**Background**

Our road range has no front derailleur for frames that lack a mount for one. Riders and bicycle builders want a top-range derailleur that clamps round the seat tube and moves the chain between two chainrings, worked by a cable from the hand lever. We plan 30,000 a year.

**Goals**

- Available sideways travel of 11 mm or more. Each end can be adjusted by at least 4 mm, and a quarter turn of the adjuster moves the cage by no more than 1 mm.
- The cage stays parallel to the rings within 0.5 degrees.
- The cage moves 0.75 to 1.1 mm for each millimetre of cable.
- Cable pull without a chain is 70 N at most. The cage returns by itself when the lever releases the cable.
- The chain can be taken out of the cage without being parted.
- Mass is 104 g or less, clamp included.
- Factory cost is 15 euros or less, assembled.

**Constraints**

- Seat tube: 32 mm. Frame makers allow 5 N m on the clamp's bolt.
- Rings: up to 54 teeth, 15 teeth apart, 7.5 mm between them, chainline 43.5 mm.
- Chain: 12.7 mm pitch, 6.2 mm wide.
- Cable: 1.2 mm, coming up from a guide under the bottom bracket, up to 15 mm off the frame's middle on the chain side.
- Loads: 150 N of cable in a hard shift, and 60 N of sideways push from the chain.
- Rain, road dirt and salt; little maintenance.
- Our factory has casting, turning, sheet presses, moulding, welding, forging, laser cutting, milling, cold heading, wire forming, grinding, composite lay-up, plating and anodising. Outside suppliers cover heat treatment, bearings and standard fasteners.

The designer's answer:

## What a shift asks for

With a 43.5 mm chainline and rings 7.5 mm apart, the rings stand 39.75 and 47.25 mm from the frame's middle. The cage must centre over both, with a little overshift on the large one.

Three loads size the parts:

- **Hard shift.** The cable acts up to 25 mm from the arm's pivot: 150 N × 25 mm = 3.8 N m. The return spring holds about 1.0 N m of that. I design the high stop for 3.3 N m.
- **Chain.** 60 N sideways on the inner plate.
- **Clamp.** 5 N m on an M5 bolt gives about 5 / (0.2 × 0.005) = 5 kN.

## Keeping the cage parallel, and getting round the tube

| Choice | Taken | Alternative | Why it loses |
|---|---|---|---|
| Cage guidance | Parallelogram, links 23.5 mm | One swinging arm | To move 7.5 mm within 0.5° either way it would be 7.5 / 0.0175 = 430 mm long |
| | | Straight slide | Its long sliding faces stand open to road dirt |
| Clamp | Two hinged halves | One springy split ring | Opening a 3.4 mm wall from 2 to 32 mm strains it 3.5%, about ten times its yield strain |
| Cage | One folded steel sheet | Separate plates, riveted | More pieces and joints to pay for |
| Body and links | Forged aluminium | Milled from bar | Much of the bar becomes chips at 30,000 a year |

The links lean 5° inboard at rest. A 21° swing moves the cage 23.5 × (sin 5° + sin 16°) = 8.5 mm, from 39.5 to 48.0 mm off the frame's middle. It rises only 0.8 mm. The full 33° gives 13.1 mm.

## One bell crank for the cable

The outer link carries the cable arm, so no separate lever is needed. A bolt and washer pinch the cable, which then runs over a peg 22.8 mm from the pivot and down between the band and the spring. The cable's lever is 24 to 25 mm, so the cage moves about 0.98 mm per millimetre of cable at rest and 0.84 at full swing.

The finger behind the peg must be cut back to pass the band. An R4 cove does this without a sharp corner at the peg's root.

## Return and stops

The spring sits round the lower inner pin, between cage and inner link. Its wire is 1.6 mm wide and 2.2 mm deep, in eight coils of 5.4 mm mean radius. The rate is 185,000 × 1.42 / 271 = 970 N mm per radian, or 16.9 N mm per degree. It is wound 45°, of which play takes about 6.5°. That leaves 0.65 N m at rest and 1.0 N m on the large ring. At the cage the return force starts at 650 / 23.4 = 28 N, before friction.

Two M4 screws stop the inner link, each 7 mm off its pivot. A quarter turn is 0.175 mm of screw, which moves the cage 0.175 × 23.5 / 7 = 0.6 mm. The high stop carries 3.3 N m / 7 mm = 470 N. A compressed spring under each head holds the setting.

## Pivots that stay tight without seals

The links turn on PTFE-lined bushes with 0.03 mm of play. Each upper pivot screw has a 6 mm journal that runs on into a reamed seat in the body, 4.5 or 2.5 mm deep. The seat takes the bending, not the M4 thread. The lower pins are 4 mm, with a shoulder against the front ear, so riveting can't squeeze the ears onto the links.

## A clamp hinge for 5 kN

The bolt pulls 20 mm from the tube's centre and the hinge stands 22.2 mm from it, so the hinge sees at least 4.5 kN. I size it for 5 kN:

- the 5 mm pin has 5,000 / (2 × 19.6) = 127 MPa in double shear; soft 304 yields in shear at about 120, so the pin must be bought work-hardened, with its strength stated;
- the tongue has 5,000 / (6.9 × 6.6) = 110 MPa across its hole, against a yield of 240.

A 2 mm gap stays between the lugs, so the bolt's force goes into the tube. The fixed half's seat flares at its mouth, so the tube enters freely.

## A cage that opens

The plates stand 12 mm apart. The insert takes 1.2 mm, which leaves 4.6 mm around a 6.2 mm chain. The outer plate's lower edge follows an R112 arc, for the 109.2 mm pitch radius of a 54-tooth ring. The inner plate hangs about 11 mm lower, to push the chain up from the small ring.

At the tail, one M3 screw joins the plates. With it out, they can be sprung apart to release the chain. The inner plate steps 2.5 mm inboard there, which sinks the screw away from the large ring. Its countersunk head lies flush with its ear; a domed one would stand 1.45 mm proud of the inner plate and meet the ring after 9.7 mm of travel. A bought countersunk head, 1.65 mm deep, would pass through the 1.5 mm ear and cost the thread behind it its mouth; this one is headed 1.4 mm deep, which keeps all 2.8 mm of thread. The inner plate's ribs are pressed inboard, since toward the chain they would stand 0.7 mm proud and meet the ring at about 10.45 mm.

## Materials and processes

| Pieces | Material | Process | What it asks of the shape |
|---|---|---|---|
| Body, swinging half, two links | Aluminium 6061-T6, anodised | Forged, heat treated, milled | 3° draft, round edges, stock on milled faces |
| Cage | Steel DC01, 1.5 mm | Progressive die, case-hardened, nickel-chromed | One thickness, 1 mm bend radius, reliefs beside the ears |
| Cable washer | Steel DC01, nickel-plated | Stamped and bent | Tab twice as wide as it is thick |
| Pivot screws, limit screws, cable bolt, tail screw, lower pins | Stainless 304 | Cold headed; threads rolled, journals ground | Simple stepped shanks |
| Return spring | Stainless 301 | Coiled, stress relieved | Straight legs, room to wind down |
| Limit springs | Spring steel | Coiled | Not solid in use |
| Insert, spring sleeve | Acetal | Moulded | Even walls, draft |

Heat treatment of the forgings, case-hardening of the cage and stress relief of the spring must be ordered from outside.

**Bought:** two flanged bushes 6 × 7 × 10, three plain bushes 4 × 5 × 4, a work-hardened 5 × 14 grooved hinge pin, and an M5 × 25 clamp bolt with washer.

## Assembly, with the spring near the end

1. Press the bushes into the links; the mandrel sizes their bores.
2. Snap the insert onto the cage and fit the tail screw.
3. Pin and rivet the outer link between the cage's top ears.
4. Hinge the swinging half to the body and start the clamp bolt.
5. Screw the inner link to the body, then the outer link with the cage, with thread lock.
6. Fit the limit screws and their springs.
7. Lay in the slack return spring and its sleeve, and press the coil onto the pin's axis, which winds it. Drive in the inner pin and rivet it.
8. Fit the cable washer and bolt.

## Check against the brief

| Target | Verdict |
|---|---|
| Travel 11 mm | 13.1 mm off the bicycle. Beside a large ring the inner plate comes first, 1.45 mm behind where a domed screw head would, so an estimated 9.7 + 1.45 = 11.15 mm is clear, to be tested beside a ring. The shift itself needs 8.5 mm. The high end's fixed stop, named below, must fit into the 0.15 mm left over; if it can't, 11 mm is missed |
| Ends adjust 4 mm | Low end met: about 6 mm, or 4.5 mm with the fixed stop named below. High end nearly 7 mm off the bicycle. Beside a large ring, clear travel of 11 mm leaves 11 − 23.5 × (sin 5° + sin 12°) = 4.1 mm of it, to be tested with that travel |
| Quarter turn 1 mm at most | Met: 0.6 mm in normal use, about 0.7 mm at the far end of the low screw's range |
| Parallel within 0.5° | Exact by geometry; play adds an estimated 0.3° each way. To be tested |
| Cage to cable 0.75 to 1.1 | Met: about 0.84 to 0.98 |
| Cable pull 70 N at most | Spring alone 27 to 49 N; with friction an estimated 57 N. To be tested |
| Returns by itself | 28 N at the cage before friction; to be tested with a dirty chain |
| Chain comes out unparted | The tail screw opens the cage; springing the plates far enough apart for the chain is to be tested |
| Mass 104 g | **Missed:** about 130 g. The 104 g in the specification is the goal, not this design's weight. About 26 g must come off, first from cage and body; if their strength forbids it, will the buyer take 130 g? |
| Cost 15 euros | Not costed yet; that must be done before tools are ordered. Forgings, the one-piece cage and catalogue bushes serve it |
| 32 mm tube, 5 N m | Fits: 32 mm bore, 2 mm gap, 7 mm of thread. With greased threads, 5 N m is expected to overload the fixed lug's root, whose remedy is named below; strength with dry ones to be tested |
| 54-tooth ring, 15 teeth apart, 6.2 mm chain | The plate's arc and width suit them; running clearance to be tested |
| Cable guide up to 15 mm off the middle | Tight: an estimated 0.5 mm to the spring and as little as 0.1 mm to the band, whose forged face can vary by more. Extra room there has to be worked out, then tested |
| Cable and chain loads | **Missed** by the cage as drawn, which isn't expected to bear 60 N well behind the tube. The cage in its new steel, and all other parts, to be tested |
| Rain, dirt and salt | Stainless, anodised and plated parts, unsealed lined bushes; to be tested |

Weak spots that I accept, unless a change is named:

- The stronger hinge, seated pivot screws, thick pins and deep spring wire add mass.
- Pivot play still lets the tail move an estimated 0.8 mm.
- With the low screw backed right out, the cable guide must be within about 8 mm of the middle. A fixed stop at the drawn 5° lean must prevent that; the low end keeps 23.5 × (sin 5° + sin 6°) = 4.5 mm, none of it inboard of 39.5 mm. Its place and tolerance have to be worked out: each degree past the drawn lean costs the guide about (15 − 8) / 4 = 1.8 mm.
- A high screw left out past about 27.8° of swing lets the inner plate reach the large ring. That could jam the cranks and throw the rider. With the high screw right out, at 35° of swing, the plate's face stands at 33.5 + 23.5 × (sin 5° + sin 30°) = 47.3 mm, in the ring itself, so a fixed stop must end the swing beyond 11 mm of travel but before any part of the cage gets there. That leaves it 27.4° to 27.8° of swing, about 0.05 mm at 7 mm from the pivot, where one pivot's play alone is 0.03 mm. How to hold that, or win more room, has to be worked out.
- The fixed lug's root is estimated at 200 MPa, against a yield of 240. Greased threads, with a factor near 0.15 instead of 0.2, would make that 200 × 0.2 / 0.15 = 267 MPa, so the root must be thickened or a lower torque set for them. The rims of the hinge holes and the corners beside them are expected to yield locally at the first tightening; repeated tightening must show that it goes no further, or they must be thickened too.
- If the chain pushes well behind the tube, the cage's neck may see nearly 800 MPa. It then depends on its hard case. The soft core can't bear that, so the cage needs a steel that hardens right through; grade and bend radius have to be worked out.

Not yet in the model that follows:

- cage steel, the hinge pin's strength, a fixed stop at each end, room for the cable at the band and the lug's remedy, which hold up its release;
- a lighter cage and body, or the buyer's answer on mass, due before tools are ordered.

design.py (build123d, millimetres) builds the pieces and their assembly, and ends with product, the parts list, where each made piece names the folder of its shop programs. Its other words: bodies: what moves as one, the first standing still; joins: how the copies of a body hold; joints: a tree, each at 0 in the pose drawn; after: joints that move first; holds_by: the pair that keeps a setting, or hand, or load; stops: copies that meet at the end of a range; loops: pins that close a linkage; springs: their two ends; order: each copy with the way it comes from, and how far; show: about six seconds of the product at work; stands: false if it is held, hung or bolted down; mounted: what a wall, door or bench holds; set: formed after fitting; comes_out: pulls right out; part_of: the larger machine; yearly: how many are made in a year; spec: the ratings, loads, sizes and flows of such a product; turn: leaves its place by turning. Part 1 of 2:

FILE: design.py
"""Band-clamp front derailleur for a road double: x forward, y inboard, z up along the seat tube."""
from functools import cache
from math import acos, asin, cos, degrees, radians, sin, tan

from build123d import *


def polar(length, angle):
    return Vector(length, 0).rotate(Axis.Z, angle)


PITCH = {3: 0.5, 4: 0.7, 5: 0.8}  # ISO metric coarse threads
DRAFT, STOCK = 3, 1.1  # of the forgings, and on their milled faces
LEAN = tan(radians(DRAFT))

# Parallelogram; places are (y, z)
LINK = 23.5  # between a link's centres
REST, WORKING, SWING = 5, 21, 33  # lean of the links on the low stop; their swing to the large ring, and for the full 13 mm of stroke
SPAN, SLOPE = 20.5, 46  # from the outer to the inner pivots, and the fall of that line
OUTER_PIN = Vector(-39.5, 57.5)
OUTER_PIVOT = OUTER_PIN + polar(LINK, 90 + REST)
INNER_PIN = OUTER_PIN + polar(SPAN, -SLOPE)
INNER_PIVOT = OUTER_PIVOT + polar(SPAN, -SLOPE)

# Pivots; levels are x
OUTER_SEAT, INNER_SEAT = -1.7, 5.2  # the body's faces under the two links
BUSH_BORE, BUSH_L, FLANGE_D = 6, 10, 10
PIN_D, PIN_BUSH_L, BUSH_WALL = 4, 4, 0.5
PLAY, END_PLAY, GRIP = 0.03, 0.2, 0.02  # running play off the shafts, end play, and the bushes' oversize; their bores are drawn as pressed in and sized
BUSH_D, PIN_BUSH_D, BOSS_L = BUSH_BORE + 2 * BUSH_WALL, PIN_D + 2 * BUSH_WALL, BUSH_L - BUSH_WALL
OUTER_FACE, INNER_FACE = (seat - BUSH_WALL - END_PLAY / 2 for seat in (OUTER_SEAT, INNER_SEAT))  # the links' front faces
PIVOT_HEAD_D, PIVOT_HEAD_H, PIVOT_KEY, PIVOT_SOCKET = 10, 4, 3, 2.5
INNER_HEAD_D, INNER_HEAD_H, PIVOT_M, PIVOT_THREAD = 9, 2, 4, 5.5
OUTER_SPIGOT, INNER_SPIGOT = 4.5, 2.5  # each journal runs on into a reamed seat, which takes the bending off its thread
PIVOT_LEAD, RUN_OUT_D, RUN_OUT_L = 0.7, 4.2, 0.8  # the journal's lead clears the seat's unreamed end, and a relief takes the thread's run-out
PIVOTS = ((OUTER_PIVOT, OUTER_SEAT, OUTER_SPIGOT), (INNER_PIVOT, INNER_SEAT, INNER_SPIGOT))
OUTER_JOURNAL, INNER_JOURNAL = (BUSH_L + END_PLAY + spigot for spigot in (OUTER_SPIGOT, INNER_SPIGOT))
PIN_HEAD_D, OUTER_PIN_HEAD, INNER_PIN_HEAD = 4.8, 1.8, 2.5
RIVET_SHANK, RIVET_D, RIVET_H, RIVET_PLAY = 2.5, 3.8, 0.8, 0.1  # both pins step down to this at the front ear

# Clamp, for a 32 mm seat tube; places are (x, y), and the halves' outlines are circles (centre, radius)
TUBE_D, BAND_Z, BAND_H, BAND_R, BAND_EDGE, FORGED_BORE_R = 32, 71.5, 14, 19.4, 1.5, 14.6
SPLIT_X, SPLIT_GAP = -5.5, 2
FIXED_FACE, SWINGING_FACE = SPLIT_X - SPLIT_GAP / 2, SPLIT_X + SPLIT_GAP / 2
MOUTH_WAY, MOUTH_L, MOUTH_D = 32, 10, 33  # the fixed half's seat runs on under the lug, then flares to this, so that it lays on the tube freely
HINGE, KNUCKLE_R, HINGE_D, HINGE_WAY, BAND_OPEN = Vector(14.2, -17), 6, 5, 40, 95
HINGE_PLAY, GROOVED_D, GROOVED_L = 0.1, 5.1, 3.4
FORK_W, TONGUE_W, SAW_D, SAW_OFF = 7, 6.6, 30, 8.5  # slot and shoulders end in arcs of SAW_D, SAW_OFF from the hinge
FORK_SAW, TONGUE_SAW = HINGE + polar(SAW_OFF, HINGE_WAY), HINGE - polar(SAW_OFF, HINGE_WAY)
CLAMP_M, CLAMP_L, CLAMP_Y, CLAMP_HOLE = 5, 25, 20, 5.5  # ISO 4762 bolt
LUG_REAR, LUG_TOP, CLAMP_SEAT, CLAMP_SPOT, CLAMP_WASHER_T, UNSCREWED = -15.3, 24.6, 10.5, 10.5, 1, 12000
FIXED_HALF = [((FIXED_FACE + STOCK - 2, LUG_TOP - 2), 2), ((LUG_REAR + 3, LUG_TOP - 3), 3), ((0, 0), BAND_R), ((-4.6, -21.1), -2), ((2.5, -28), 3),
              ((9, -28.5), 3), (HINGE, KNUCKLE_R), ((0, 0), -FORGED_BORE_R), ((FIXED_FACE + STOCK - 2, 15.5), 2)]
SWINGING_HALF = [(HINGE, KNUCKLE_R), ((0, 0), BAND_R), ((CLAMP_SEAT + STOCK - 2, LUG_TOP - 1), 2), ((SWINGING_FACE - STOCK + 2, LUG_TOP - 2), 2),
                 ((SWINGING_FACE - STOCK + 2, 16.5), 2), ((0, 0), -FORGED_BORE_R)]

# Body's block; its profiles are corners (y, z, radius) about the band's middle
BLOCK_OUT, BLOCK_REAR, BLOCK_FRONT, BLOCK_FLARE, FACED_TO = -47.5, -3.3, 7.7, 16, -22.5
BLOCK_FRONT_EDGE, BLOCK_REAR_EDGE = 4, 2.8
BLOCK_TOP = [(BLOCK_OUT + 15 * LEAN, 15, 7), (-30.5, 15, 6), (-19.2, 3.5), (-19.2, 0)]
BLOCK_BOTTOM = [(BLOCK_OUT + 2.6 * LEAN, -2.6, 4.5), (-34.5, -12.3, 6), (-20.7, -12.3, 5), (-20, 0)]
STEP_X, STEP_Z = -0.3, -4  # the rear face steps back where the outer link's foot swings past
POCKET_GAP, POCKET_Y, POCKET_R = 7, -19.1, 5.2  # room for the inner link's head

# Limit screws, on both sides of the line of the upper pivots; pairs are (low, high)
LIMIT_X, LIMIT_OFF, LIMIT_SUNK = 2.2, 7, (0, 1)
LIMIT_HEAD_D, LIMIT_HEAD_H, WELL_D, CROSS_L, CROSS_W, CROSS_DEPTH = 5.8, 3.5, 6.2, 3.8, 0.9, 2
LIMIT_M, LIMIT_L, TIP_R, TIP_ARC = 4, 16, 4, 24  # with a domed tip
LOW_TURNS, HIGH_TURNS = (-630, 270), (-1080, 180)  # working range in degrees, in and out
LOCK_WIRE, LOCK_D, LOCK_COILS, LOCK_FITTED, LOCK_FREE = 0.7, 5.7, 3.5, 7, 9.5  # the springs under their heads

# Outer link: drawn hanging from its pivot, with z along the pivot; the flanks are corners (along, level, radius)
FOOT = Vector(0, -LINK)
BOSS_R, FOOT_R, FOOT_REAR, FOOT_FRONT, OUTER_PARTING, LINK_EDGE, SPOT_R = 5, 3.8, -12.4, 0.7, -7, 1.3, 9.5
ANCHOR, ANCHOR_R, PAD_R, PAD_LEVEL = Vector(13, 10), 5.3, 4.8, -11.8
FINGER, FINGER_R, PEG_R, PEG_LEVEL = Vector(22, 6), 2.3, 1.7, -14  # the cable runs over this peg, and down between the band and the spring
FINGER_CUT_R, FINGER_LEVEL, FINGER_COVE = 8, -10, 4  # the finger's tip is cut back where it swings past the band, in a cove that backs the peg
FINGER_CUT = FINGER + polar(FINGER_CUT_R - 0.8, WORKING)
GROOVE_D, GROOVE_DEPTH, GROOVE_OFF = 1.5, 0.4, 3.4  # for a 1.2 mm gear cable
LINK_PROFILE = [(FOOT, FOOT_R), ((13.4, -15.2), -11.5), ((9.3, -0.4), -4), (FINGER, FINGER_R), (ANCHOR, ANCHOR_R), ((0, 0), BOSS_R), ((-5.4, -19.3), -2.5)]
FLANK_SKEW = 30
REAR_FLANK = [(-28, -12.9), (-19, -12.9, 18), (-12, -11.1, 18), (-4, -12.4, 20), (3.5, -12.4, 10), (10, -10.5, 10), (24, -10.5)]
FRONT_FLANK = [(-28, 1.2), (-19.5, 1.2, 5), (-13.5, -2.4, 10), (-7, -2.1, 10), (-3.5, -1.4, 10), (4, -1.4, 5), (9.5, -3.9, 12), (24, -3.9)]

# Cable bolt and its washer
CABLE_HEAD_D, CABLE_HEAD_H, CABLE_COLLAR_D, CABLE_COLLAR_H, CABLE_KEY, CABLE_SOCKET = 10, 7.5, 8, 1.7, 5, 4.5
CABLE_M, CABLE_L, CABLE_OUT = 5, 9, 4300
WASHER_D, WASHER_HOLE, TAB_W, TAB_OFF, TAB_L = 10, 5.3, 3, 6.5, 4.5  # the tab lies under the arm and keeps the washer from turning

# Inner link, drawn like the outer one
INNER_PARTING, EYE_R, EYE_REAR, EYE_FRONT, SHANK_W, SHANK_T = -2, 4.2, -4.8, -0.6, 6.5, 4.6
WING_OUT, WING_R, WING_PROUD, WING_REAR, WING_FRONT = (6.6, 8), 1.8, 0.8, -3.8, 4.2
NOTCH_D, NOTCH_FLOOR, NOTCH_SPAN, INNER_SPOT_R = 3, -0.3, (5.3, 11.5), 6
STOP_WAYS = (90 - SLOPE - REST, 270 - SLOPE - REST + WORKING)  # the stop faces stand square to their screws on the small and on the large ring
SPRING_PEG, SPRING_PEG_R, SPRING_PEG_LEVEL = 12, 1.8, -9

# Return spring of flat-sided wire, and its sleeve
WIRE_W, COIL_R, COIL_PITCH, COIL_X = 1.6, 5.4, 1.8, -20.5
WIRE_T, COILS, LEG, PRELOAD = 2.2, 8, 12, 45  # less the play on sleeve and pin, 0.65 N m at rest and 1 N m on the large ring
SLEEVE_RIM_D, SLEEVE_RIM_T = 10.5, 1.2
SLEEVE_D, SLEEVE_BORE, SLEEVE_L, SLEEVE_TAPER = 8, 4.2, 17.6, 0.16  # the coil stays free of it when fully wound

# Cage; places on its plates are (x, z), and corners (x, z, radius)
SHEET, BEND_R, K = 1.5, 1, 0.38
OUTER_Y, CAGE_W, BRIDGE_Z = -45.5, 12, 50.5  # inside faces, for a 6.2 mm ten-speed chain
INNER_Y = OUTER_Y + CAGE_W
NECK_REAR, NECK_FRONT, EAR_R, EAR_PLAY, RELIEF = -12.4, 2, 3.5, 0.2, 1.5
RELIEF_DEPTH, WIDE_RELIEF = 0.8, 3  # past the bends; the loaded inner ears stand between wide, round reliefs
REAR_EAR_X, REAR_EAR_FROM, REAR_EAR_TO = -22.9, 36, 43.3  # inside face and root of the inner plate's rear ear
FRONT_EAR_X, SCOOP_H, SCOOP_TO = -0.4, 5, 9  # under this ear the relief sweeps out, to spread the chain's push
RING_ARC = 112  # the outer plate follows a ring of up to 54 teeth
OUTER_LOWER = [(-66, 11.8, 30), (-27.5, 32.3, RING_ARC), (18.6, 32.3, 3), (22.3, 40.5, 2), (NECK_FRONT, 48.3, 1.5)]
OUTER_UPPER = [(NECK_REAR, 44.3, 2.5), (-46, 29.8, 200), (-81.4, 8.6, 1)]
INNER_EDGE = [(34, 38.2, 4), (33.5, 28.5, 8), (13, 21.2, 50), (-15, 20.2, 120), (-43, 15, 45), (-67.8, -0.15, 6), (-77.8, -0.15, 1.5), (-75.8, 5.2, 3),
              (-45, 24.3, 100), (-29, REAR_EAR_FROM - WIDE_RELIEF, 10)]
INNER_NECK = [(-18.5, 43, 2.5), (NECK_REAR - 1, 48.8, 1), (NECK_REAR, 49)]
NOSE_AT, NOSE_W, NOSE_BEND, INNER_NOSE_AT, INNER_NOSE_W, INNER_NOSE_BEND = (16.5, 44), 13, 20, (27.5, 24), 17, 12
LIP_AT, LIP_WAY, LIP_BEND, LIP_W, LIP_TIP = Vector(13, 43.6), -9, 100, 11.5, (-1.5, 3.3)  # the nose bridge: its root, and its tip along that line
JOG_AT, JOG_WAY, JOG_BEND, JOG_W, JOG_L = Vector(-62.5, 9.8), 120, 15, 12, 3  # the step that widens the tail
SINK_AT, SINK_BEND, SINK_L = (-62, 15.2), 30, 4  # a like step in the inner plate sinks the tail screw clear of the ring
TAIL_AT, TAIL_WAY, TAIL_W, TAIL_TAPER = Vector(-82, 7.8), -15, 7.5, 3.5  # the tail bridge crosses square, wholly outside RING_ARC
TAIL_EYE = [(TAIL_TAPER, 0.6), (9.5, 4.9, 4), (19, 4.9, 3.9), (19, -3, 3.9), (TAIL_W + RELIEF, -3, 2),
            (TAIL_W + RELIEF, RELIEF_DEPTH, 0.7), (TAIL_W, RELIEF_DEPTH, 0.7)]  # the ear for the screw, along and up from the bridge's second fold
TAIL_SCREW, TAIL_M, TAIL_L, TAIL_HOLE, TAIL_GAP = Vector(-67.2, 5), 3, 5, 3.4, 0.02  # its length is taken over the head
TAIL_HEAD_D, TAIL_HEAD_H = 5.2, 1.4  # the head lies flush in the ear, and is shallower than the sheet, so the thread behind it stays whole
COLLAR_H = 1.3  # drawn out of the inner plate for the screw's thread; only the screw's point stands out
REAR_WINDOW = [(-24.4, 32.4, 1.5), (-11.2, 34.8, 1.6), (-11.2, 41.2, 1.9), (-24.4, 35.7, 1.7)]
FRONT_WINDOW = [(-0.9, 35, 2.4), (9.3, 34.8, 2.3), (9.3, 39.2, 2.3), (-0.9, 43.6, 2.4)]
SLOTS, SLOT_W = [((-23, 22.9), (-21, 23.2)), ((-14.3, 23.8), (-8, 24.5)), ((-2.6, 24.8), (3.4, 24.9))], 3
RIBS, RIB_W, RIB_H = [((-15, 29.4), (19, 30.2)), ((-49, 16.6), (-29, 25))], 1.5, 0.7

# Rubbing insert
INSERT_T, INSERT_PLAY, LUG_PROUD, HOOK_T = 1.2, 0.15, 0.8, 1.1
HOOK_REAR, HOOK_FRONT, HOOK_Z, HOOK_H, HOOK_LEAD = -14.1, -11.8, 46.5, 3.4, 0.8
BARB, BARB_Z, BARB_H = 0.5, 37.3, 1.6
INSERT_PLATE = [(-14.4, 43.3, 0.8), (-9.8, 42.5, 1.5), (-9.8, 33.2, 2), (10.8, 33.2, 2), (10.8, 41, 2), (1, 47, 2), (-1, 49.4, 1), (-14.4, 49.4, 0.8)]
LUG_HOLLOW = [((1.6, 37.5), 1.1), ((6, 37.4), 1.1), ((1.6, 39.9), 1.1)]

UPWARD = (Align.CENTER, Align.CENTER, Align.MIN)


def blended(runs):
    """The face inside straight runs (from, to), with a tangent arc wherever two don't meet."""
    with BuildSketch() as sketch:
        with BuildLine():
            for (a, b), (c, _) in zip(runs, runs[1:] + runs[:1]):
                Line(a, b)
                if (c - b).length > 1e-6:
                    TangentArc(b, c, tangent=b - a)
        make_face()
    return sketch.face()


def outline(corners):
    """A face from corners (x, y) or (x, y, radius)."""
    points, ends = [Vector(*c[:2]) for c in corners], []
    for before, point, after, corner in zip(points[-1:] + points, points, points[1:] + points[:1], corners):
        into, onward = (point - before).normalized(), (after - point).normalized()
        back = sum(corner[2:]) * tan(radians(into.get_angle(onward)) / 2)
        ends += [point - into * back, point + onward * back]
    return blended(list(zip(ends[1::2], ends[2::2] + ends[:1])))


def belt(*circles):
    """The face inside a belt that runs anticlockwise round circles (centre, radius); a negative radius is a hollow."""
    runs = []
    for (a, ra), (b, rb) in zip(circles, circles[1:] + circles[:1]):
        step = Vector(b) - Vector(a)
        out = step.normalized().rotate(Axis.Z, -degrees(acos((ra - rb) / step.length)))
        runs.append((Vector(a) + out * ra, Vector(b) + out * rb))
    return blended(runs)


def drafted(face, parting, low, high, edge=0):
    """A forging's outline, drafted from its parting plane down to low and up to high, with rounded edges."""
    halves = []
    for depth in (high - parting, parting - low):
        with BuildPart() as half:
            extrude(face, depth)
            draft(half.faces().filter_by(Axis.Z, reverse=True), Plane.XY, DRAFT)
            if edge:
                fillet(half.edges().group_by(Axis.Z)[-1], edge)
        halves.append(half.part)
    return Pos(Z=parting) * halves[0].fuse(halves[1].mirror(Plane.XY))


def allowance(angle):
    return radians(abs(angle)) * (BEND_R + K * SHEET)


def bend(start, way, width, angle):
    """A bend that begins on the line from start along way, and turns what lies left of it: its middle line and angle."""
    a = Vector(start) + polar(allowance(angle) / 2, way + 90)
    return a - polar(0.2, way), a + polar(width + 0.2, way), angle


def folded(flat, bends, forms=()):
    """Sheet folded from its flat; each bend is listed after the one that it hangs on. forms: (solid added, solid taken)."""
    zones = [flat & Plane((a + b) / 2, x_dir=b - a) * Face.make_rect((b - a).length, allowance(angle)) for a, b, angle in bends]
    panels, places, parts = flat.cut(*zones).faces(), {}, []
    for (a, b, angle), zone in zip(bends, zones):
        along = (b - a).normalized()
        half = along.rotate(Axis.Z, 90) * allowance(angle) / 2
        parent, child = (min(range(len(panels)), key=lambda i: panels[i].distance_to((a + b) / 2 + half * side)) for side in (-1.5, 1.5))
        place = places.setdefault(parent, Location())
        axis = Axis(a - half + (0, 0, SHEET + BEND_R if angle > 0 else -BEND_R), along * (1 if angle > 0 else -1))
        across = (Edge.make_line(a, b) & zone).edge().moved(Pos(-half))
        parts.append(place * Solid.revolve(Face.extrude(across, (0, 0, SHEET)), abs(angle), axis))
        places[child] = place * Pos(axis.position) * Location((0, 0, 0), axis.direction, abs(angle)) * Pos(-axis.position - half * 2)
    for i, place in places.items():
        panel = Solid.extrude(panels[i], (0, 0, SHEET))
        for ridge, hollow in forms:
            if panels[i].distance_to(hollow) < 0.01:
                panel = panel + ridge - hollow
        parts.append(place * panel)
    return parts[0].fuse(*parts[1:]).clean()


# ---- Body and swinging half
def on_body(place, x):
    return Vector(x, place.X, place.Y - BAND_Z)


def limit_seat(high):
    """Under the head of the low (0) or high (1) limit screw; z points out along it."""
    out = polar(1, 180 - SLOPE)
    place = OUTER_PIVOT + polar(LIMIT_OFF, 90 - SLOPE + 180 * high) - out * LIMIT_SUNK[high]
    return Plane(on_body(place, LIMIT_X), x_dir=(1, 0, 0), z_dir=(0, out.X, out.Y))


def pocket_corners():
    wall = INNER_PIVOT - polar(POCKET_GAP, -SLOPE) - Vector(0, BAND_Z)
    start = wall - polar(18, 90 - SLOPE)
    corner = wall + polar((POCKET_Y - wall.X) / sin(radians(SLOPE)), 90 - SLOPE)
    return [(start.X, start.Y), (corner.X, corner.Y, POCKET_R), (POCKET_Y, start.Y)]


def block_half(profile, up):
    front = Plane((BLOCK_FRONT, BLOCK_OUT, 0), z_dir=polar(1, -BLOCK_FLARE) + (0, 0, up * LEAN))
    rear = Plane((BLOCK_REAR, 0, 0), z_dir=(-1, 0, up * LEAN))
    with BuildPart() as half:
        with BuildSketch(Plane.YZ):
            add(outline([(BLOCK_OUT, 0), *profile]))
        extrude(amount=20, both=True)
        for side, radius in ((front, BLOCK_FRONT_EDGE), (rear, BLOCK_REAR_EDGE)):
            split(bisect_by=side, keep=Keep.BOTTOM)
            fillet([e for e in half.faces().filter_by(side)[0].edges() if abs(e.center().Z) > 0.01 and e.center().Y < -19.5], radius)
    return half.part


@cache
def body_forging():
    with BuildPart() as forging:
        add(drafted(belt(*FIXED_HALF), 0, -BAND_H / 2, BAND_H / 2, BAND_EDGE))
        add(block_half(BLOCK_TOP, 1))
        add(block_half(BLOCK_BOTTOM, -1))
    return forging.part

def make_body():
    with BuildPart() as body:
        add(body_forging())
        with BuildSketch():  # seat for a 32 mm tube
            add(belt(((0, 0), TUBE_D / 2), (polar(MOUTH_L, MOUTH_WAY), MOUTH_D / 2)))
        extrude(amount=BAND_H, both=True, mode=Mode.SUBTRACT)
        with Locations((FIXED_FACE, 0)):  # face of the split
            Box(5, 40, 2 * BAND_H, align=(Align.MIN, Align.MIN, Align.CENTER), mode=Mode.SUBTRACT)
        with Locations(FORK_SAW):
            Cylinder(SAW_D / 2, FORK_W, mode=Mode.SUBTRACT)
        with Locations(HINGE):
            Hole(HINGE_D / 2)
        with Locations(Plane.YZ * Pos(CLAMP_Y, 0)):
            Hole(CLAMP_M / 2)
        with Locations((OUTER_SEAT, FACED_TO)):
            Box(5, 30, 40, align=(Align.MAX, Align.MAX, Align.CENTER), mode=Mode.SUBTRACT)
        with Locations((STEP_X, FACED_TO, STEP_Z)):
            Box(5, 30, 15, align=Align.MAX, mode=Mode.SUBTRACT)
        with BuildSketch(Plane.YZ.offset(INNER_SEAT)):
            add(outline(pocket_corners()))
        extrude(amount=-15, mode=Mode.SUBTRACT)
        for place, seat, spigot in PIVOTS:
            with Locations(Plane(on_body(place, seat), z_dir=(-1, 0, 0))):
                CounterBoreHole(PIVOT_M / 2, BUSH_BORE / 2, spigot, 13)
                Hole(RUN_OUT_D / 2, spigot + RUN_OUT_L)
        with Locations(limit_seat(0), limit_seat(1)):
            CounterBoreHole(LIMIT_M / 2, WELL_D / 2, LOCK_FITTED, LIMIT_L - 1)
    return body.part


@cache
def band_forging():
    return drafted(belt(*SWINGING_HALF), 0, -BAND_H / 2, BAND_H / 2, BAND_EDGE)

def make_band():
    with BuildPart() as band:
        add(band_forging())
        Cylinder(TUBE_D / 2, 2 * BAND_H, mode=Mode.SUBTRACT)  # seat for a 32 mm tube
        with Locations((SWINGING_FACE, 0)):  # face of the split
            Box(5, 40, 2 * BAND_H, align=(Align.MAX, Align.MIN, Align.CENTER), mode=Mode.SUBTRACT)
        with Locations([TONGUE_SAW + (0, 0, side * (TONGUE_W + FORK_W) / 2) for side in (1, -1)]):
            Cylinder(SAW_D / 2, FORK_W, mode=Mode.SUBTRACT)
        with Locations(HINGE):
            Hole((HINGE_D + HINGE_PLAY) / 2)
        with Locations(Plane.YZ.offset(CLAMP_SEAT) * Pos(CLAMP_Y, 0)):
            Cylinder(CLAMP_SPOT / 2, BAND_R, align=UPWARD, mode=Mode.SUBTRACT)
            Hole(CLAMP_HOLE / 2)
    return band.part


# ---- Links
def spot(place, level, radius, up, corner=0):
    """What a cutter takes above (1) or below (-1) a level."""
    cut = Solid.make_cylinder(radius, 7, Plane(Vector(place) + (0, 0, level), z_dir=(0, 0, up)))
    return cut.fillet(corner, cut.edges().sort_by(Axis.Z)[::up][:1]) if corner else cut


def peg(place, radius, root, tip):
    return Pos(place) * drafted(Face(Wire.make_circle(radius + (root - tip) * LEAN)), root, tip, root + 1.5, 0.8)


def groove_ends():
    along = (FINGER - ANCHOR).normalized()
    middle = ANCHOR + along.rotate(Axis.Z, 90) * GROOVE_OFF
    return middle - along * 4.5, middle + along * 4.5


@cache
def outer_link_forging():
    with BuildPart() as forging:
        add(drafted(belt(*LINK_PROFILE), OUTER_PARTING, -15, 3))
        with BuildSketch(Plane.YZ.rotated((0, 0, -FLANK_SKEW))):
            add(outline(REAR_FLANK + FRONT_FLANK[::-1]))
        extrude(amount=40, both=True, mode=Mode.INTERSECT)
        edges = [e for flank in forging.faces() if abs(flank.normal_at().Z) > 0.5 for e in flank.edges()]
        fillet([e for e in edges if edges.count(e) == 1], LINK_EDGE)
        add(peg(ANCHOR, PAD_R, OUTER_PARTING, PAD_LEVEL - STOCK))
        add(peg(FINGER, PEG_R, OUTER_PARTING, PEG_LEVEL))
    return forging.part


def make_outer_link():
    a, b = (end + (0, 0, PAD_LEVEL + GROOVE_DEPTH - GROOVE_D / 2) for end in groove_ends())
    with BuildPart() as link:
        add(outer_link_forging())
        for place, level, up in (((0, 0), OUTER_FACE, 1), ((0, 0), OUTER_FACE - BOSS_L, -1), (FOOT, FOOT_FRONT, 1), (FOOT, FOOT_REAR, -1)):
            add(spot(place, level, SPOT_R, up), mode=Mode.SUBTRACT)
        add([spot(ANCHOR, PAD_LEVEL, WASHER_D / 2, -1), spot(FINGER_CUT, FINGER_LEVEL, FINGER_CUT_R, 1, FINGER_COVE)], mode=Mode.SUBTRACT)
        add(Solid.make_cylinder(GROOVE_D / 2, (b - a).length, Plane(a, z_dir=b - a)), mode=Mode.SUBTRACT)
        for place, d in (((0, 0), BUSH_D), (FOOT, PIN_BUSH_D), (ANCHOR, CABLE_M)):
            with Locations(place):
                Hole(d / 2)
    return link.part


def on_stop(high, out, proud):
    """A place on the inner link: out from the pivot along the low (0) or high (1) stop face, and proud of that face."""
    tilt = radians(SWING - WORKING) * high  # of the face to its screw, as that stands
    back = (SPAN - LIMIT_L - LIMIT_SUNK[high] + TIP_R) * cos(tilt) - LIMIT_OFF * sin(tilt) - TIP_R + proud
    return polar(out, STOP_WAYS[high]) + polar(back, STOP_WAYS[high] + (-90 if high else 90))


def notch_ends(high):
    """The path of the cutter that makes a stop face."""
    return [on_stop(high, out, NOTCH_D / 2) for out in NOTCH_SPAN]


@cache
def inner_link_forging():
    low, high = ((on_stop(k, WING_OUT[k], WING_PROUD - WING_R), WING_R) for k in (0, 1))
    root = ((0, 0), BOSS_R - 0.5)
    with BuildPart() as forging:
        add(drafted(Face(Wire.make_circle(BOSS_R)), INNER_PARTING, INNER_FACE - BOSS_L - STOCK, INNER_FACE + STOCK, 1))
        add(drafted(belt(root, high, root, low), INNER_PARTING, WING_REAR, WING_FRONT, 1))
        add(drafted(belt((FOOT, SHANK_W / 2), ((0, 0), SHANK_W / 2)), INNER_PARTING, INNER_PARTING - SHANK_T / 2, INNER_PARTING + SHANK_T / 2, 1))
        add(Pos(FOOT) * drafted(Face(Wire.make_circle(EYE_R)), INNER_PARTING, EYE_REAR - STOCK, EYE_FRONT + STOCK, 1.5))
        add(peg(FOOT + Vector(0, SPRING_PEG), SPRING_PEG_R, INNER_PARTING, SPRING_PEG_LEVEL))
    return forging.part


def make_inner_link():
    with BuildPart() as link:
        add(inner_link_forging())
        for place, front, rear in (((0, 0), INNER_FACE, INNER_FACE - BOSS_L), (FOOT, EYE_FRONT, EYE_REAR)):
            add([spot(place, front, INNER_SPOT_R, 1), spot(place, rear, INNER_SPOT_R, -1)], mode=Mode.SUBTRACT)
        with BuildSketch(Plane.XY.offset(NOTCH_FLOOR)):  # the two stop faces
            for high in (0, 1):
                add(belt(*[(end, NOTCH_D / 2) for end in notch_ends(high)]))
        extrude(amount=10, mode=Mode.SUBTRACT)
        for place, d in (((0, 0), BUSH_D), (FOOT, PIN_BUSH_D)):
            with Locations(place):
                Hole(d / 2)
    return link.part


# ---- Cage: the flat has the outer plate's x and z; the inner plate lies mirrored beyond the bridge
def step(angle, length):
    """How far a step of two bends sets the sheet off, and how much it shortens it."""
    turn, radii = radians(angle), 2 * BEND_R + SHEET
    return radii * (1 - cos(turn)) + length * sin(turn), 2 * allowance(angle) + length - radii * sin(turn) - length * cos(turn)


SQUARE = allowance(90)
NECK_Z = BRIDGE_Z - BEND_R
BRIDGE_FROM = NECK_Z + SQUARE
BRIDGE_TO = BRIDGE_FROM + CAGE_W - 2 * BEND_R
MIRROR = BRIDGE_TO + SQUARE + NECK_Z
TOP_EARS = (FOOT_REAR - EAR_PLAY, FOOT_FRONT + EAR_PLAY)  # inside faces
PIN_EARS = ((OUTER_PIN, TOP_EARS[0] - SHEET, TOP_EARS[1]), (INNER_PIN, REAR_EAR_X - SHEET, FRONT_EAR_X))  # the rear faces of each pin's two ears
REAR_ROOT, FRONT_ROOT = REAR_EAR_X + BEND_R, FRONT_EAR_X - BEND_R
JOG, (SINK, SINK_SHORT) = step(JOG_BEND, JOG_L)[0], step(SINK_BEND, SINK_L)
TAIL_Y = INNER_Y + SINK  # where the ear lies on the inner plate
TAIL_ACROSS = CAGE_W + JOG + SINK - SHEET - TAIL_GAP - 2 * BEND_R
TAIL_UP = SQUARE * 2 + TAIL_ACROSS  # in the flat, from the tail's first fold to its ear


def inner(x, z, *radius):
    return (x, MIRROR - z, *radius)


def tail(along, out, *radius):
    p = TAIL_AT + polar(along, TAIL_WAY) + polar(out, TAIL_WAY - 90)
    return (p.X, p.Y, *radius)


def tail_holes():
    """In the flat: the screw's hole in the ear, and its collar on the inner plate."""
    on_ear, on_plate = (TAIL_SCREW - TAIL_AT).rotate(Axis.Z, -TAIL_WAY), TAIL_SCREW + polar(SINK_SHORT, JOG_WAY + 90)
    return tail(on_ear.X, TAIL_UP + on_ear.Y), inner(on_plate.X, on_plate.Y)


def lip(along, up, *radius):
    p = LIP_AT + polar(along, LIP_WAY) + polar(up, LIP_WAY + 90)
    return inner(p.X, p.Y, *radius)


def top_ear(side):
    """Corners round the front (1) or rear (-1) ear of the bridge, with its two reliefs."""
    root, middle = TOP_EARS[side > 0] - side * BEND_R, (BRIDGE_FROM + BRIDGE_TO) / 2
    tip = SQUARE + OUTER_PIN.Y - BRIDGE_Z - SHEET - BEND_R + EAR_R
    half = [((NECK_FRONT if side > 0 else NECK_REAR) - root, EAR_R + RELIEF, 0), (-side * RELIEF_DEPTH, EAR_R + RELIEF, 0.7), (-side * RELIEF_DEPTH, EAR_R, 0.7), (side * tip, EAR_R, EAR_R - 0.1)]
    return [(root + x, middle - side * y, r) for x, y, r in half] + [(root + x, middle + side * y, r) for x, y, r in half[::-1]]


def cage_corners():
    reach = SQUARE + INNER_PIN.X - INNER_Y - SHEET - BEND_R + EAR_R
    top, low = INNER_PIN.Y + EAR_R, INNER_PIN.Y - EAR_R
    front, rear, r = FRONT_ROOT - RELIEF, REAR_ROOT + RELIEF, WIDE_RELIEF / 2 - 0.1  # the wide reliefs
    lip_root = allowance(LIP_BEND)
    lip_tip = lip_root + (CAGE_W - EAR_PLAY - BEND_R - (BEND_R + SHEET) * -cos(radians(LIP_BEND))) / sin(radians(LIP_BEND))
    tail_end = [(0, SQUARE), (TAIL_TAPER, SQUARE + TAIL_ACROSS), *[(along, TAIL_UP + up, *radius) for along, up, *radius in TAIL_EYE], (TAIL_W, -0.3)]
    front_ear = [(NECK_FRONT, top + WIDE_RELIEF), (front, top + WIDE_RELIEF, r), (front, top, r), (FRONT_ROOT + reach, top, EAR_R - 0.1),
                 (FRONT_ROOT + reach, low, EAR_R - 0.1), (front, low, r), (front, low - SCOOP_H, SCOOP_H - WIDE_RELIEF / 2), (SCOOP_TO, low - SCOOP_H, 3)]
    nose_bridge = [(0, -6, 3), (0, lip_root), (LIP_TIP[0], lip_tip, 0.8), (LIP_TIP[1], lip_tip, 0.8), (LIP_W, lip_root), (LIP_W, -1.5, 1)]
    rear_ear = [(rear, REAR_EAR_FROM - WIDE_RELIEF, r), (rear, REAR_EAR_FROM, r), (REAR_ROOT - reach, REAR_EAR_FROM, EAR_R),
                (REAR_ROOT - reach, top + 0.8, 3.2), (REAR_ROOT - SQUARE - 0.5, REAR_EAR_TO)]
    inner_plate = [inner(*c) for c in front_ear] + [lip(*c) for c in nose_bridge] + [inner(*c) for c in INNER_EDGE + rear_ear + INNER_NECK]
    return [tail(*c) for c in tail_end] + OUTER_LOWER + top_ear(1) + inner_plate + top_ear(-1) + OUTER_UPPER


def cage_bends():
    middle, neck, sink = (BRIDGE_FROM + BRIDGE_TO) / 2, NECK_FRONT - NECK_REAR, Vector(inner(*SINK_AT))
    return [
        bend(NOSE_AT, -90, NOSE_W, -NOSE_BEND),
        bend(JOG_AT, JOG_WAY, JOG_W, JOG_BEND),
        bend(JOG_AT + polar(allowance(JOG_BEND) + JOG_L, JOG_WAY + 90), JOG_WAY, JOG_W, -JOG_BEND),
        bend(tail(TAIL_W, 0), TAIL_WAY + 180, TAIL_W, -90),
        bend(tail(TAIL_W, TAIL_UP - SQUARE), TAIL_WAY + 180, TAIL_W - TAIL_TAPER, -90),
        bend((NECK_REAR, NECK_Z), 0, neck, -90),
        bend((TOP_EARS[0] + BEND_R, middle - EAR_R), 90, 2 * EAR_R, 90),
        bend((TOP_EARS[1] - BEND_R, middle + EAR_R), -90, 2 * EAR_R, 90),
        bend((NECK_REAR, BRIDGE_TO), 0, neck, -90),
        bend(inner(REAR_ROOT, REAR_EAR_TO), 90, REAR_EAR_TO - REAR_EAR_FROM, 90),
        bend(inner(FRONT_ROOT, INNER_PIN.Y - EAR_R), -90, 2 * EAR_R, 90),
        bend(lip(LIP_W, 0), 180 - LIP_WAY, LIP_W, -LIP_BEND),
        bend(inner(*INNER_NOSE_AT), -90, INNER_NOSE_W, -INNER_NOSE_BEND),
        bend(sink, 180 - JOG_WAY, JOG_W, SINK_BEND),
        bend(sink + polar(allowance(SINK_BEND) + SINK_L, 270 - JOG_WAY), 180 - JOG_WAY, JOG_W, -SINK_BEND)]


def rib(a, b):
    """A rib pressed inboard, clear of the large ring: the ridge, and the hollow behind it."""
    a, b = Vector(inner(*a)), Vector(inner(*b))
    with BuildPart() as ridge:
        with BuildSketch(Plane((a + b) / 2, x_dir=b - a)):
            SlotOverall((b - a).length + 2 * RIB_H, RIB_W + 2 * RIB_H)
        extrude(amount=RIB_H, taper=45)
    return Pos(Z=SHEET) * ridge.part, ridge.part


def cage_flat():
    with BuildSketch() as flat:
        add(outline(cage_corners()))
        for window in (REAR_WINDOW, FRONT_WINDOW):
            add(outline(window), mode=Mode.SUBTRACT)
        for ends in SLOTS:
            add(belt(*[(inner(*end), SLOT_W / 2) for end in ends]), mode=Mode.SUBTRACT)
        with Locations(tail_holes()[0]):
            Circle(TAIL_HOLE / 2, mode=Mode.SUBTRACT)
    return flat.face()


def make_cage():
    with BuildPart() as cage:
        add(Plane.XZ.offset(-OUTER_Y) * folded(cage_flat(), cage_bends(), [rib(*ends) for ends in RIBS]))
        for pin, rear, _ in PIN_EARS:
            with Locations(Plane(Vector(rear, pin.X, pin.Y), z_dir=(-1, 0, 0))):
                CounterBoreHole((RIVET_SHANK + RIVET_PLAY) / 2, PIN_D / 2, SHEET + 1, 30)
        with Locations(Plane.XZ.offset(-TAIL_Y) * Pos(TAIL_SCREW)):
            Cylinder((TAIL_M + SHEET) / 2, SHEET + COLLAR_H, align=(Align.CENTER, Align.CENTER, Align.MAX))
            Cylinder(TAIL_M / 2, SHEET + COLLAR_H, align=(Align.CENTER, Align.CENTER, Align.MAX), mode=Mode.SUBTRACT)
        with Locations(Plane.XZ.offset(SHEET + TAIL_GAP - TAIL_Y) * Pos(TAIL_SCREW)):  # countersink in the ear
            Cone(TAIL_M / 2, TAIL_M / 2 + TAIL_HEAD_H, TAIL_HEAD_H, align=(Align.CENTER, Align.CENTER, Align.MAX), mode=Mode.SUBTRACT)
    return cage.part


# ---- Insert: drawn on the outer plate's inside face, its z outward through the plate
CATCH, POST_X, LUG_FRONT = SHEET + 0.05, NECK_REAR - 0.2, FRONT_WINDOW[1][0]


def insert_cores():
    """The hollow behind the lug, and the openings through which the mould forms the hook and the barb."""
    with BuildPart() as cores:
        with BuildSketch(Plane.XY.offset(-INSERT_T)):
            add(belt(*LUG_HOLLOW))
        extrude(amount=SHEET + LUG_PROUD, taper=2)
        for x, z, height in ((POST_X, HOOK_Z, HOOK_H), (LUG_FRONT - 0.7, BARB_Z, BARB_H)):
            for level, more in ((-INSERT_T, 0.35), (CATCH, 0.1)):
                with BuildSketch(Plane.XY.offset(level)), Locations((x, z)):
                    Rectangle(1.1 + more, height + 2 * more, align=(Align.MIN, Align.CENTER))
            loft()
    return cores.part

def make_insert():
    lug_top, hook_top = SHEET + LUG_PROUD, CATCH + HOOK_T
    with BuildPart() as insert:
        with BuildSketch():
            add(outline(INSERT_PLATE))
        extrude(amount=-INSERT_T)
        with BuildSketch():
            add(outline(FRONT_WINDOW))
            offset(amount=-INSERT_PLAY)
        extrude(amount=lug_top)
        fillet(insert.edges().group_by(Axis.Z)[-1], 0.4)
        with BuildSketch(Plane.XZ.offset(-HOOK_Z)):  # hook that snaps round the neck's rear edge as the plate bows
            add(outline([(HOOK_REAR, 0), (POST_X, 0), (POST_X, CATCH), (HOOK_FRONT, CATCH), (HOOK_FRONT, hook_top - HOOK_LEAD), (HOOK_FRONT - HOOK_LEAD, hook_top), (HOOK_REAR, hook_top, 0.5)]))
        extrude(amount=HOOK_H / 2, both=True)
        with BuildSketch(Plane.XZ.offset(-BARB_Z)):  # barb that is tucked over the window's front edge first
            add(outline([(LUG_FRONT - 1.2, CATCH), (LUG_FRONT + BARB, CATCH), (LUG_FRONT + BARB, CATCH + 0.3), (LUG_FRONT - 0.1, lug_top), (LUG_FRONT - 1.2, lug_top)]))
        extrude(amount=BARB_H / 2, both=True)
        add(insert_cores(), mode=Mode.SUBTRACT)
    return insert.part


# ---- Spring: its axis is z; one leg lies on the inner plate, the other on the inner link's peg
def spring_legs():
    """The lean of both legs from upright: the one on the cage, the one on the link."""
    flank, plate = COIL_R + WIRE_T / 2, INNER_PIN.X - INNER_Y - SHEET
    reach = Vector(flank, LEG).length
    touch = SPRING_PEG_R + (COIL_X + (COILS + 0.1) * COIL_PITCH + WIRE_W / 2 - SPRING_PEG_LEVEL) * LEAN
    return degrees(asin(plate / reach) - asin(flank / reach)), degrees(asin((flank + touch) / SPRING_PEG)) - REST


def spring_path():
    first, last = spring_legs()
    height = (COILS + (last - first) / 360) * COIL_PITCH
    start, end = polar(COIL_R, 180 - first), polar(COIL_R, 180 - last) + (0, 0, height)
    return start - polar(LEG, 90 - first), start, end, end + polar(LEG, 90 - last)


def make_spring():
    tip, start, end, other_tip = spring_path()
    coil = Edge.make_helix(COIL_PITCH, end.Z, COIL_R, lefthand=True).rotate(Axis.Z, 180 - spring_legs()[0])
    with BuildPart() as spring:
        with BuildSketch(Plane(start, x_dir=(0, 0, 1), z_dir=start - tip)):
            Rectangle(WIRE_W, WIRE_T)
        sweep(path=coil, is_frenet=True)
        for root, to in ((start, tip), (end, other_tip)):
            with BuildSketch(Plane(root, x_dir=(0, 0, 1), z_dir=to - root)):
                Rectangle(WIRE_W, WIRE_T)
            extrude(amount=LEG)
    return spring.part


def make_sleeve():
    with BuildPart() as sleeve:
        Cone(SLEEVE_D / 2, SLEEVE_D / 2 - SLEEVE_TAPER, SLEEVE_L, align=UPWARD)
        Cylinder(SLEEVE_RIM_D / 2, SLEEVE_RIM_T, align=UPWARD)
        Cone(SLEEVE_BORE / 2 + SLEEVE_TAPER, SLEEVE_BORE / 2, SLEEVE_L, align=UPWARD, mode=Mode.SUBTRACT)
    return sleeve.part


TAB_BEND = bend((TAB_W / 2, BEND_R - TAB_OFF), 180, TAB_W, 90)
TAB_END = 2 * BEND_R - TAB_OFF - SQUARE - TAB_L

def make_cable_washer():
    with BuildSketch() as flat:
        Circle(WASHER_D / 2)
        add(outline([(-TAB_W / 2, 0), (-TAB_W / 2, TAB_END, 0.8), (TAB_W / 2, TAB_END, 0.8), (TAB_W / 2, 0)]))
        Circle(WASHER_HOLE / 2, mode=Mode.SUBTRACT)
    return folded(flat.face(), [TAB_BEND])


# ---- Screws and pins: the head bears on z = 0 and the shank points down
def turned(corners, recess=None, depth=0):
    """A round piece from its half section (radius, z, corner radius), with a recess for the key in its top."""
    with BuildPart() as piece:
        with BuildSketch(Plane.XZ):
            add(outline([(0, corners[0][1]), *corners, (0, corners[-1][1])]))
        revolve(axis=Axis.Z)
        if recess:
            with BuildSketch(Plane.XY.offset(corners[-1][1])):
                add(outline(recess))
            extrude(amount=-depth, mode=Mode.SUBTRACT)
    return piece.part


def hexagon(key):
    return [tuple(polar(key / 2 / cos(radians(30)), 60 * k))[:2] for k in range(6)]


def cross(length, width):
    # A cross recess, without its taper
    arm = [Vector(length, -width) / 2, Vector(length, width) / 2, Vector(width, width) / 2]
    return [tuple(p.rotate(Axis.Z, 90 * k))[:2] for k in range(4) for p in arm]


def thread(d, end, top):
    return [(d / 2 - 0.5, end), (d / 2, end + 0.5), (d / 2, top)]


def pivot_head():
    return [(PIVOT_HEAD_D / 2, 0, 0.3), (PIVOT_HEAD_D / 2, 2.4, 2.4), (2.3, PIVOT_HEAD_H)]


def journal(d, length, lead=0.4):
    """A shaft that ends in a shoulder."""
    return [(d / 2 - 0.15, -length), (d / 2, lead - length), (d / 2, 0)]


def inner_pivot_head():
    return [(INNER_HEAD_D / 2, 0, 0.3), (INNER_HEAD_D / 2, INNER_HEAD_H, 0.8), (2.3, INNER_HEAD_H)]


def shoulder_screw(length, head):
    return turned([*thread(PIVOT_M, -length - PIVOT_THREAD, -length), *journal(BUSH_BORE - PLAY, length, PIVOT_LEAD), *head], hexagon(PIVOT_KEY), PIVOT_SOCKET)


def make_pivot_screw():
    return shoulder_screw(OUTER_JOURNAL, pivot_head())


def make_inner_pivot_screw():
    return shoulder_screw(INNER_JOURNAL, inner_pivot_head())


def limit_tip(r):
    corner = TIP_R * tan(radians(TIP_ARC / 2)) + 0.05
    return [(corner, -LIMIT_L, TIP_R), (r, (r - corner) * tan(radians(TIP_ARC)) - LIMIT_L), (r, 0)]


def limit_head():
    return [(LIMIT_HEAD_D / 2, 0, 0.2), (LIMIT_HEAD_D / 2, LIMIT_HEAD_H - 0.6, 1), (1.2, LIMIT_HEAD_H)]


def make_limit_screw():
    return turned([*limit_tip(LIMIT_M / 2), *limit_head()], cross(CROSS_L, CROSS_W), CROSS_DEPTH)


def cable_head():
    return [(CABLE_COLLAR_D / 2, 0), (CABLE_COLLAR_D / 2, CABLE_COLLAR_H), (CABLE_HEAD_D / 2, CABLE_COLLAR_H, 0.4),
            (CABLE_HEAD_D / 2, CABLE_COLLAR_H + CABLE_HEAD_H, 1.7), (3, CABLE_COLLAR_H + CABLE_HEAD_H)]


def make_cable_bolt():
    return turned([*thread(CABLE_M, -CABLE_L, 0), *cable_head()], hexagon(CABLE_KEY), CABLE_SOCKET)


def make_tail_screw():
    # Countersunk: the top of its head is on z = 0
    rim = (TAIL_HEAD_D - TAIL_M) / 2 - TAIL_HEAD_H
    return turned([*thread(TAIL_M, -TAIL_L, -TAIL_HEAD_H), (TAIL_HEAD_D / 2, rim), (TAIL_HEAD_D / 2, 0)], cross(2.4, 0.7), 1)


OUTER_PIN_L, INNER_PIN_L = (front - rear + EAR_PLAY for _, rear, front in PIN_EARS)  # to the shoulder; the head stands clear, so riveting can't close the ears


def pin_head(height):
    return [(PIN_HEAD_D / 2, 0), (PIN_HEAD_D / 2, height, 0.4), (1, height)]


def riveted_pin(length, head):
    # Riveting also swells the shank to fill the front ear
    grip, r = length + SHEET, RIVET_SHANK / 2
    rivet = [(1, -grip - RIVET_H), (RIVET_D / 2, -grip - RIVET_H, 0.6), (RIVET_D / 2, -grip), (r, -grip), (r, -length)]
    return turned([*rivet, *journal(PIN_D - PLAY, length), *pin_head(head)])


def make_outer_pin():
    return riveted_pin(OUTER_PIN_L, OUTER_PIN_HEAD)


def make_inner_pin():
    return riveted_pin(INNER_PIN_L, INNER_PIN_HEAD)


# ---- Limit spring, and what is bought
def ring(bore, d, length):
    with BuildPart() as piece:
        Cylinder(d / 2, length, align=UPWARD)
        Hole(bore / 2)
    return piece.part


def make_limit_spring():
    return ring(LOCK_D - 2 * LOCK_WIRE, LOCK_D, LOCK_FITTED)


def make_pivot_bush():
    return ring(BUSH_BORE, BUSH_D + GRIP, BUSH_L) + Pos(Z=BOSS_L) * ring(BUSH_BORE, FLANGE_D, BUSH_WALL)


def make_pin_bush():
    return ring(PIN_D, PIN_BUSH_D + GRIP, PIN_BUSH_L)


def make_hinge_pin():
    r, grooves = HINGE_D / 2, BAND_H - GROOVED_L
    return turned([(r - 0.3, 0), (r, 0.3), (r, grooves), (GROOVED_D / 2, grooves + 0.5), (GROOVED_D / 2, BAND_H - 0.3), (r - 0.3, BAND_H)])


def make_clamp_washer():
    return ring(5.3, 10, CLAMP_WASHER_T)


def make_clamp_bolt():
    return turned([*thread(CLAMP_M, -CLAMP_L, 0), (4.25, 0), (4.25, 4.5), (3.85, 5)], hexagon(4), 2.75)


def across(place, x, turn=0):
    """At (y, z) and level x, with z forward."""
    return Plane.YZ.location * Pos(place.X, place.Y, x) * Rot(Z=turn)


def at(place, x=0):
    return [x, place.X, place.Y]


CLAMP, REARWARD = Pos(Z=BAND_Z), Rot(X=180)
ANCHOR_AT = OUTER_PIVOT + ANCHOR.rotate(Axis.Z, REST)
LOW, HIGH = (CLAMP * limit_seat(high).location for high in (0, 1))
CLAMP_AT = Vector(CLAMP_Y, BAND_Z)

if __name__ == "__main__":
    pivot_bush, pin_bush = make_pivot_bush(), make_pin_bush()
    limit_screw, limit_spring = make_limit_screw(), make_limit_spring()
    assembly = Compound(children=[
        CLAMP * make_body(),  # Body-1
        CLAMP * make_band(),  # Band-1
        CLAMP * Pos(HINGE.X, HINGE.Y, -BAND_H / 2) * make_hinge_pin(),  # Hinge pin-1
        across(CLAMP_AT, CLAMP_SEAT) * make_clamp_washer(),  # Clamp washer-1
        across(CLAMP_AT, CLAMP_SEAT + CLAMP_WASHER_T) * make_clamp_bolt(),  # Clamp bolt-1
        across(OUTER_PIVOT, 0, REST) * make_outer_link(),  # Outer link-1
        across(INNER_PIVOT, 0, REST) * make_inner_link(),  # Inner link-1
        *[across(place, seat - END_PLAY / 2 - BUSH_L) * pivot_bush for place, seat, _ in PIVOTS],  # Pivot bush
        across(OUTER_PIVOT, OUTER_SEAT - END_PLAY - BUSH_L) * REARWARD * make_pivot_screw(),  # Pivot screw with thread lock-1
        across(INNER_PIVOT, INNER_SEAT - END_PLAY - BUSH_L) * REARWARD * make_inner_pivot_screw(),  # Inner pivot screw with thread lock-1
        *[across(OUTER_PIN, x) * pin_bush for x in (FOOT_REAR, FOOT_FRONT - PIN_BUSH_L)],  # Pin bush
        across(INNER_PIN, EYE_FRONT - PIN_BUSH_L) * pin_bush,  # Pin bush-3
        Location() * make_cage(),  # Cage-1
        Plane.XZ.offset(-OUTER_Y).location * make_insert(),  # Insert-1
        Plane.XZ.offset(SHEET + TAIL_GAP - TAIL_Y).location * Pos(TAIL_SCREW) * make_tail_screw(),  # Tail screw with thread lock-1
        across(OUTER_PIN, TOP_EARS[1] - OUTER_PIN_L) * REARWARD * make_outer_pin(),  # Outer pin-1
        across(INNER_PIN, FRONT_EAR_X - INNER_PIN_L) * REARWARD * make_inner_pin(),  # Inner pin-1
        across(INNER_PIN, COIL_X) * make_spring(),  # Return spring-1
        across(INNER_PIN, REAR_EAR_X + END_PLAY) * make_sleeve(),  # Spring sleeve-1
        *[seat * limit_screw for seat in (LOW, HIGH)],  # Limit screw
        *[seat * Pos(Z=-LOCK_FITTED) * limit_spring for seat in (LOW, HIGH)],  # Limit spring
        across(ANCHOR_AT, PAD_LEVEL - SHEET, REST) * make_cable_washer(),  # Cable washer-1
        across(ANCHOR_AT, PAD_LEVEL - SHEET) * REARWARD * make_cable_bolt(),  # Cable bolt-1
    ])

ALLOY = {"material": "aluminium 6061-T6", "finish": "anodised aluminium"}
STAINLESS = {"material": "stainless steel 304", "finish": "stainless steel"}
BUSH = {"material": "aluminium 5052-H32", "finish": "dark grey paint"}  # the backing, and the colour of its PTFE lining
REAR, FRONT, INBOARD, OUTBOARD, UP = [-1, 0, 0], [1, 0, 0], [0, 1, 0], [0, -1, 0], [0, 0, 1]
ALONG_SCREWS = at(polar(1, 180 - SLOPE))
SPRING_TIPS = [list((across(INNER_PIN, COIL_X) * Pos(tip)).position) for tip in spring_path()[::3]]


def male(d, top, length):
    return {"male": True, "d": d, "pitch": PITCH[d], "from": [0, 0, top], "to": [0, 0, top - length]}


product = {
    "name": "Band-clamp front derailleur for a road bicycle",
    "yearly": 30000,
    "part_of": "bicycle",
    "stands": False,
    "mounted": ["Body-1"],
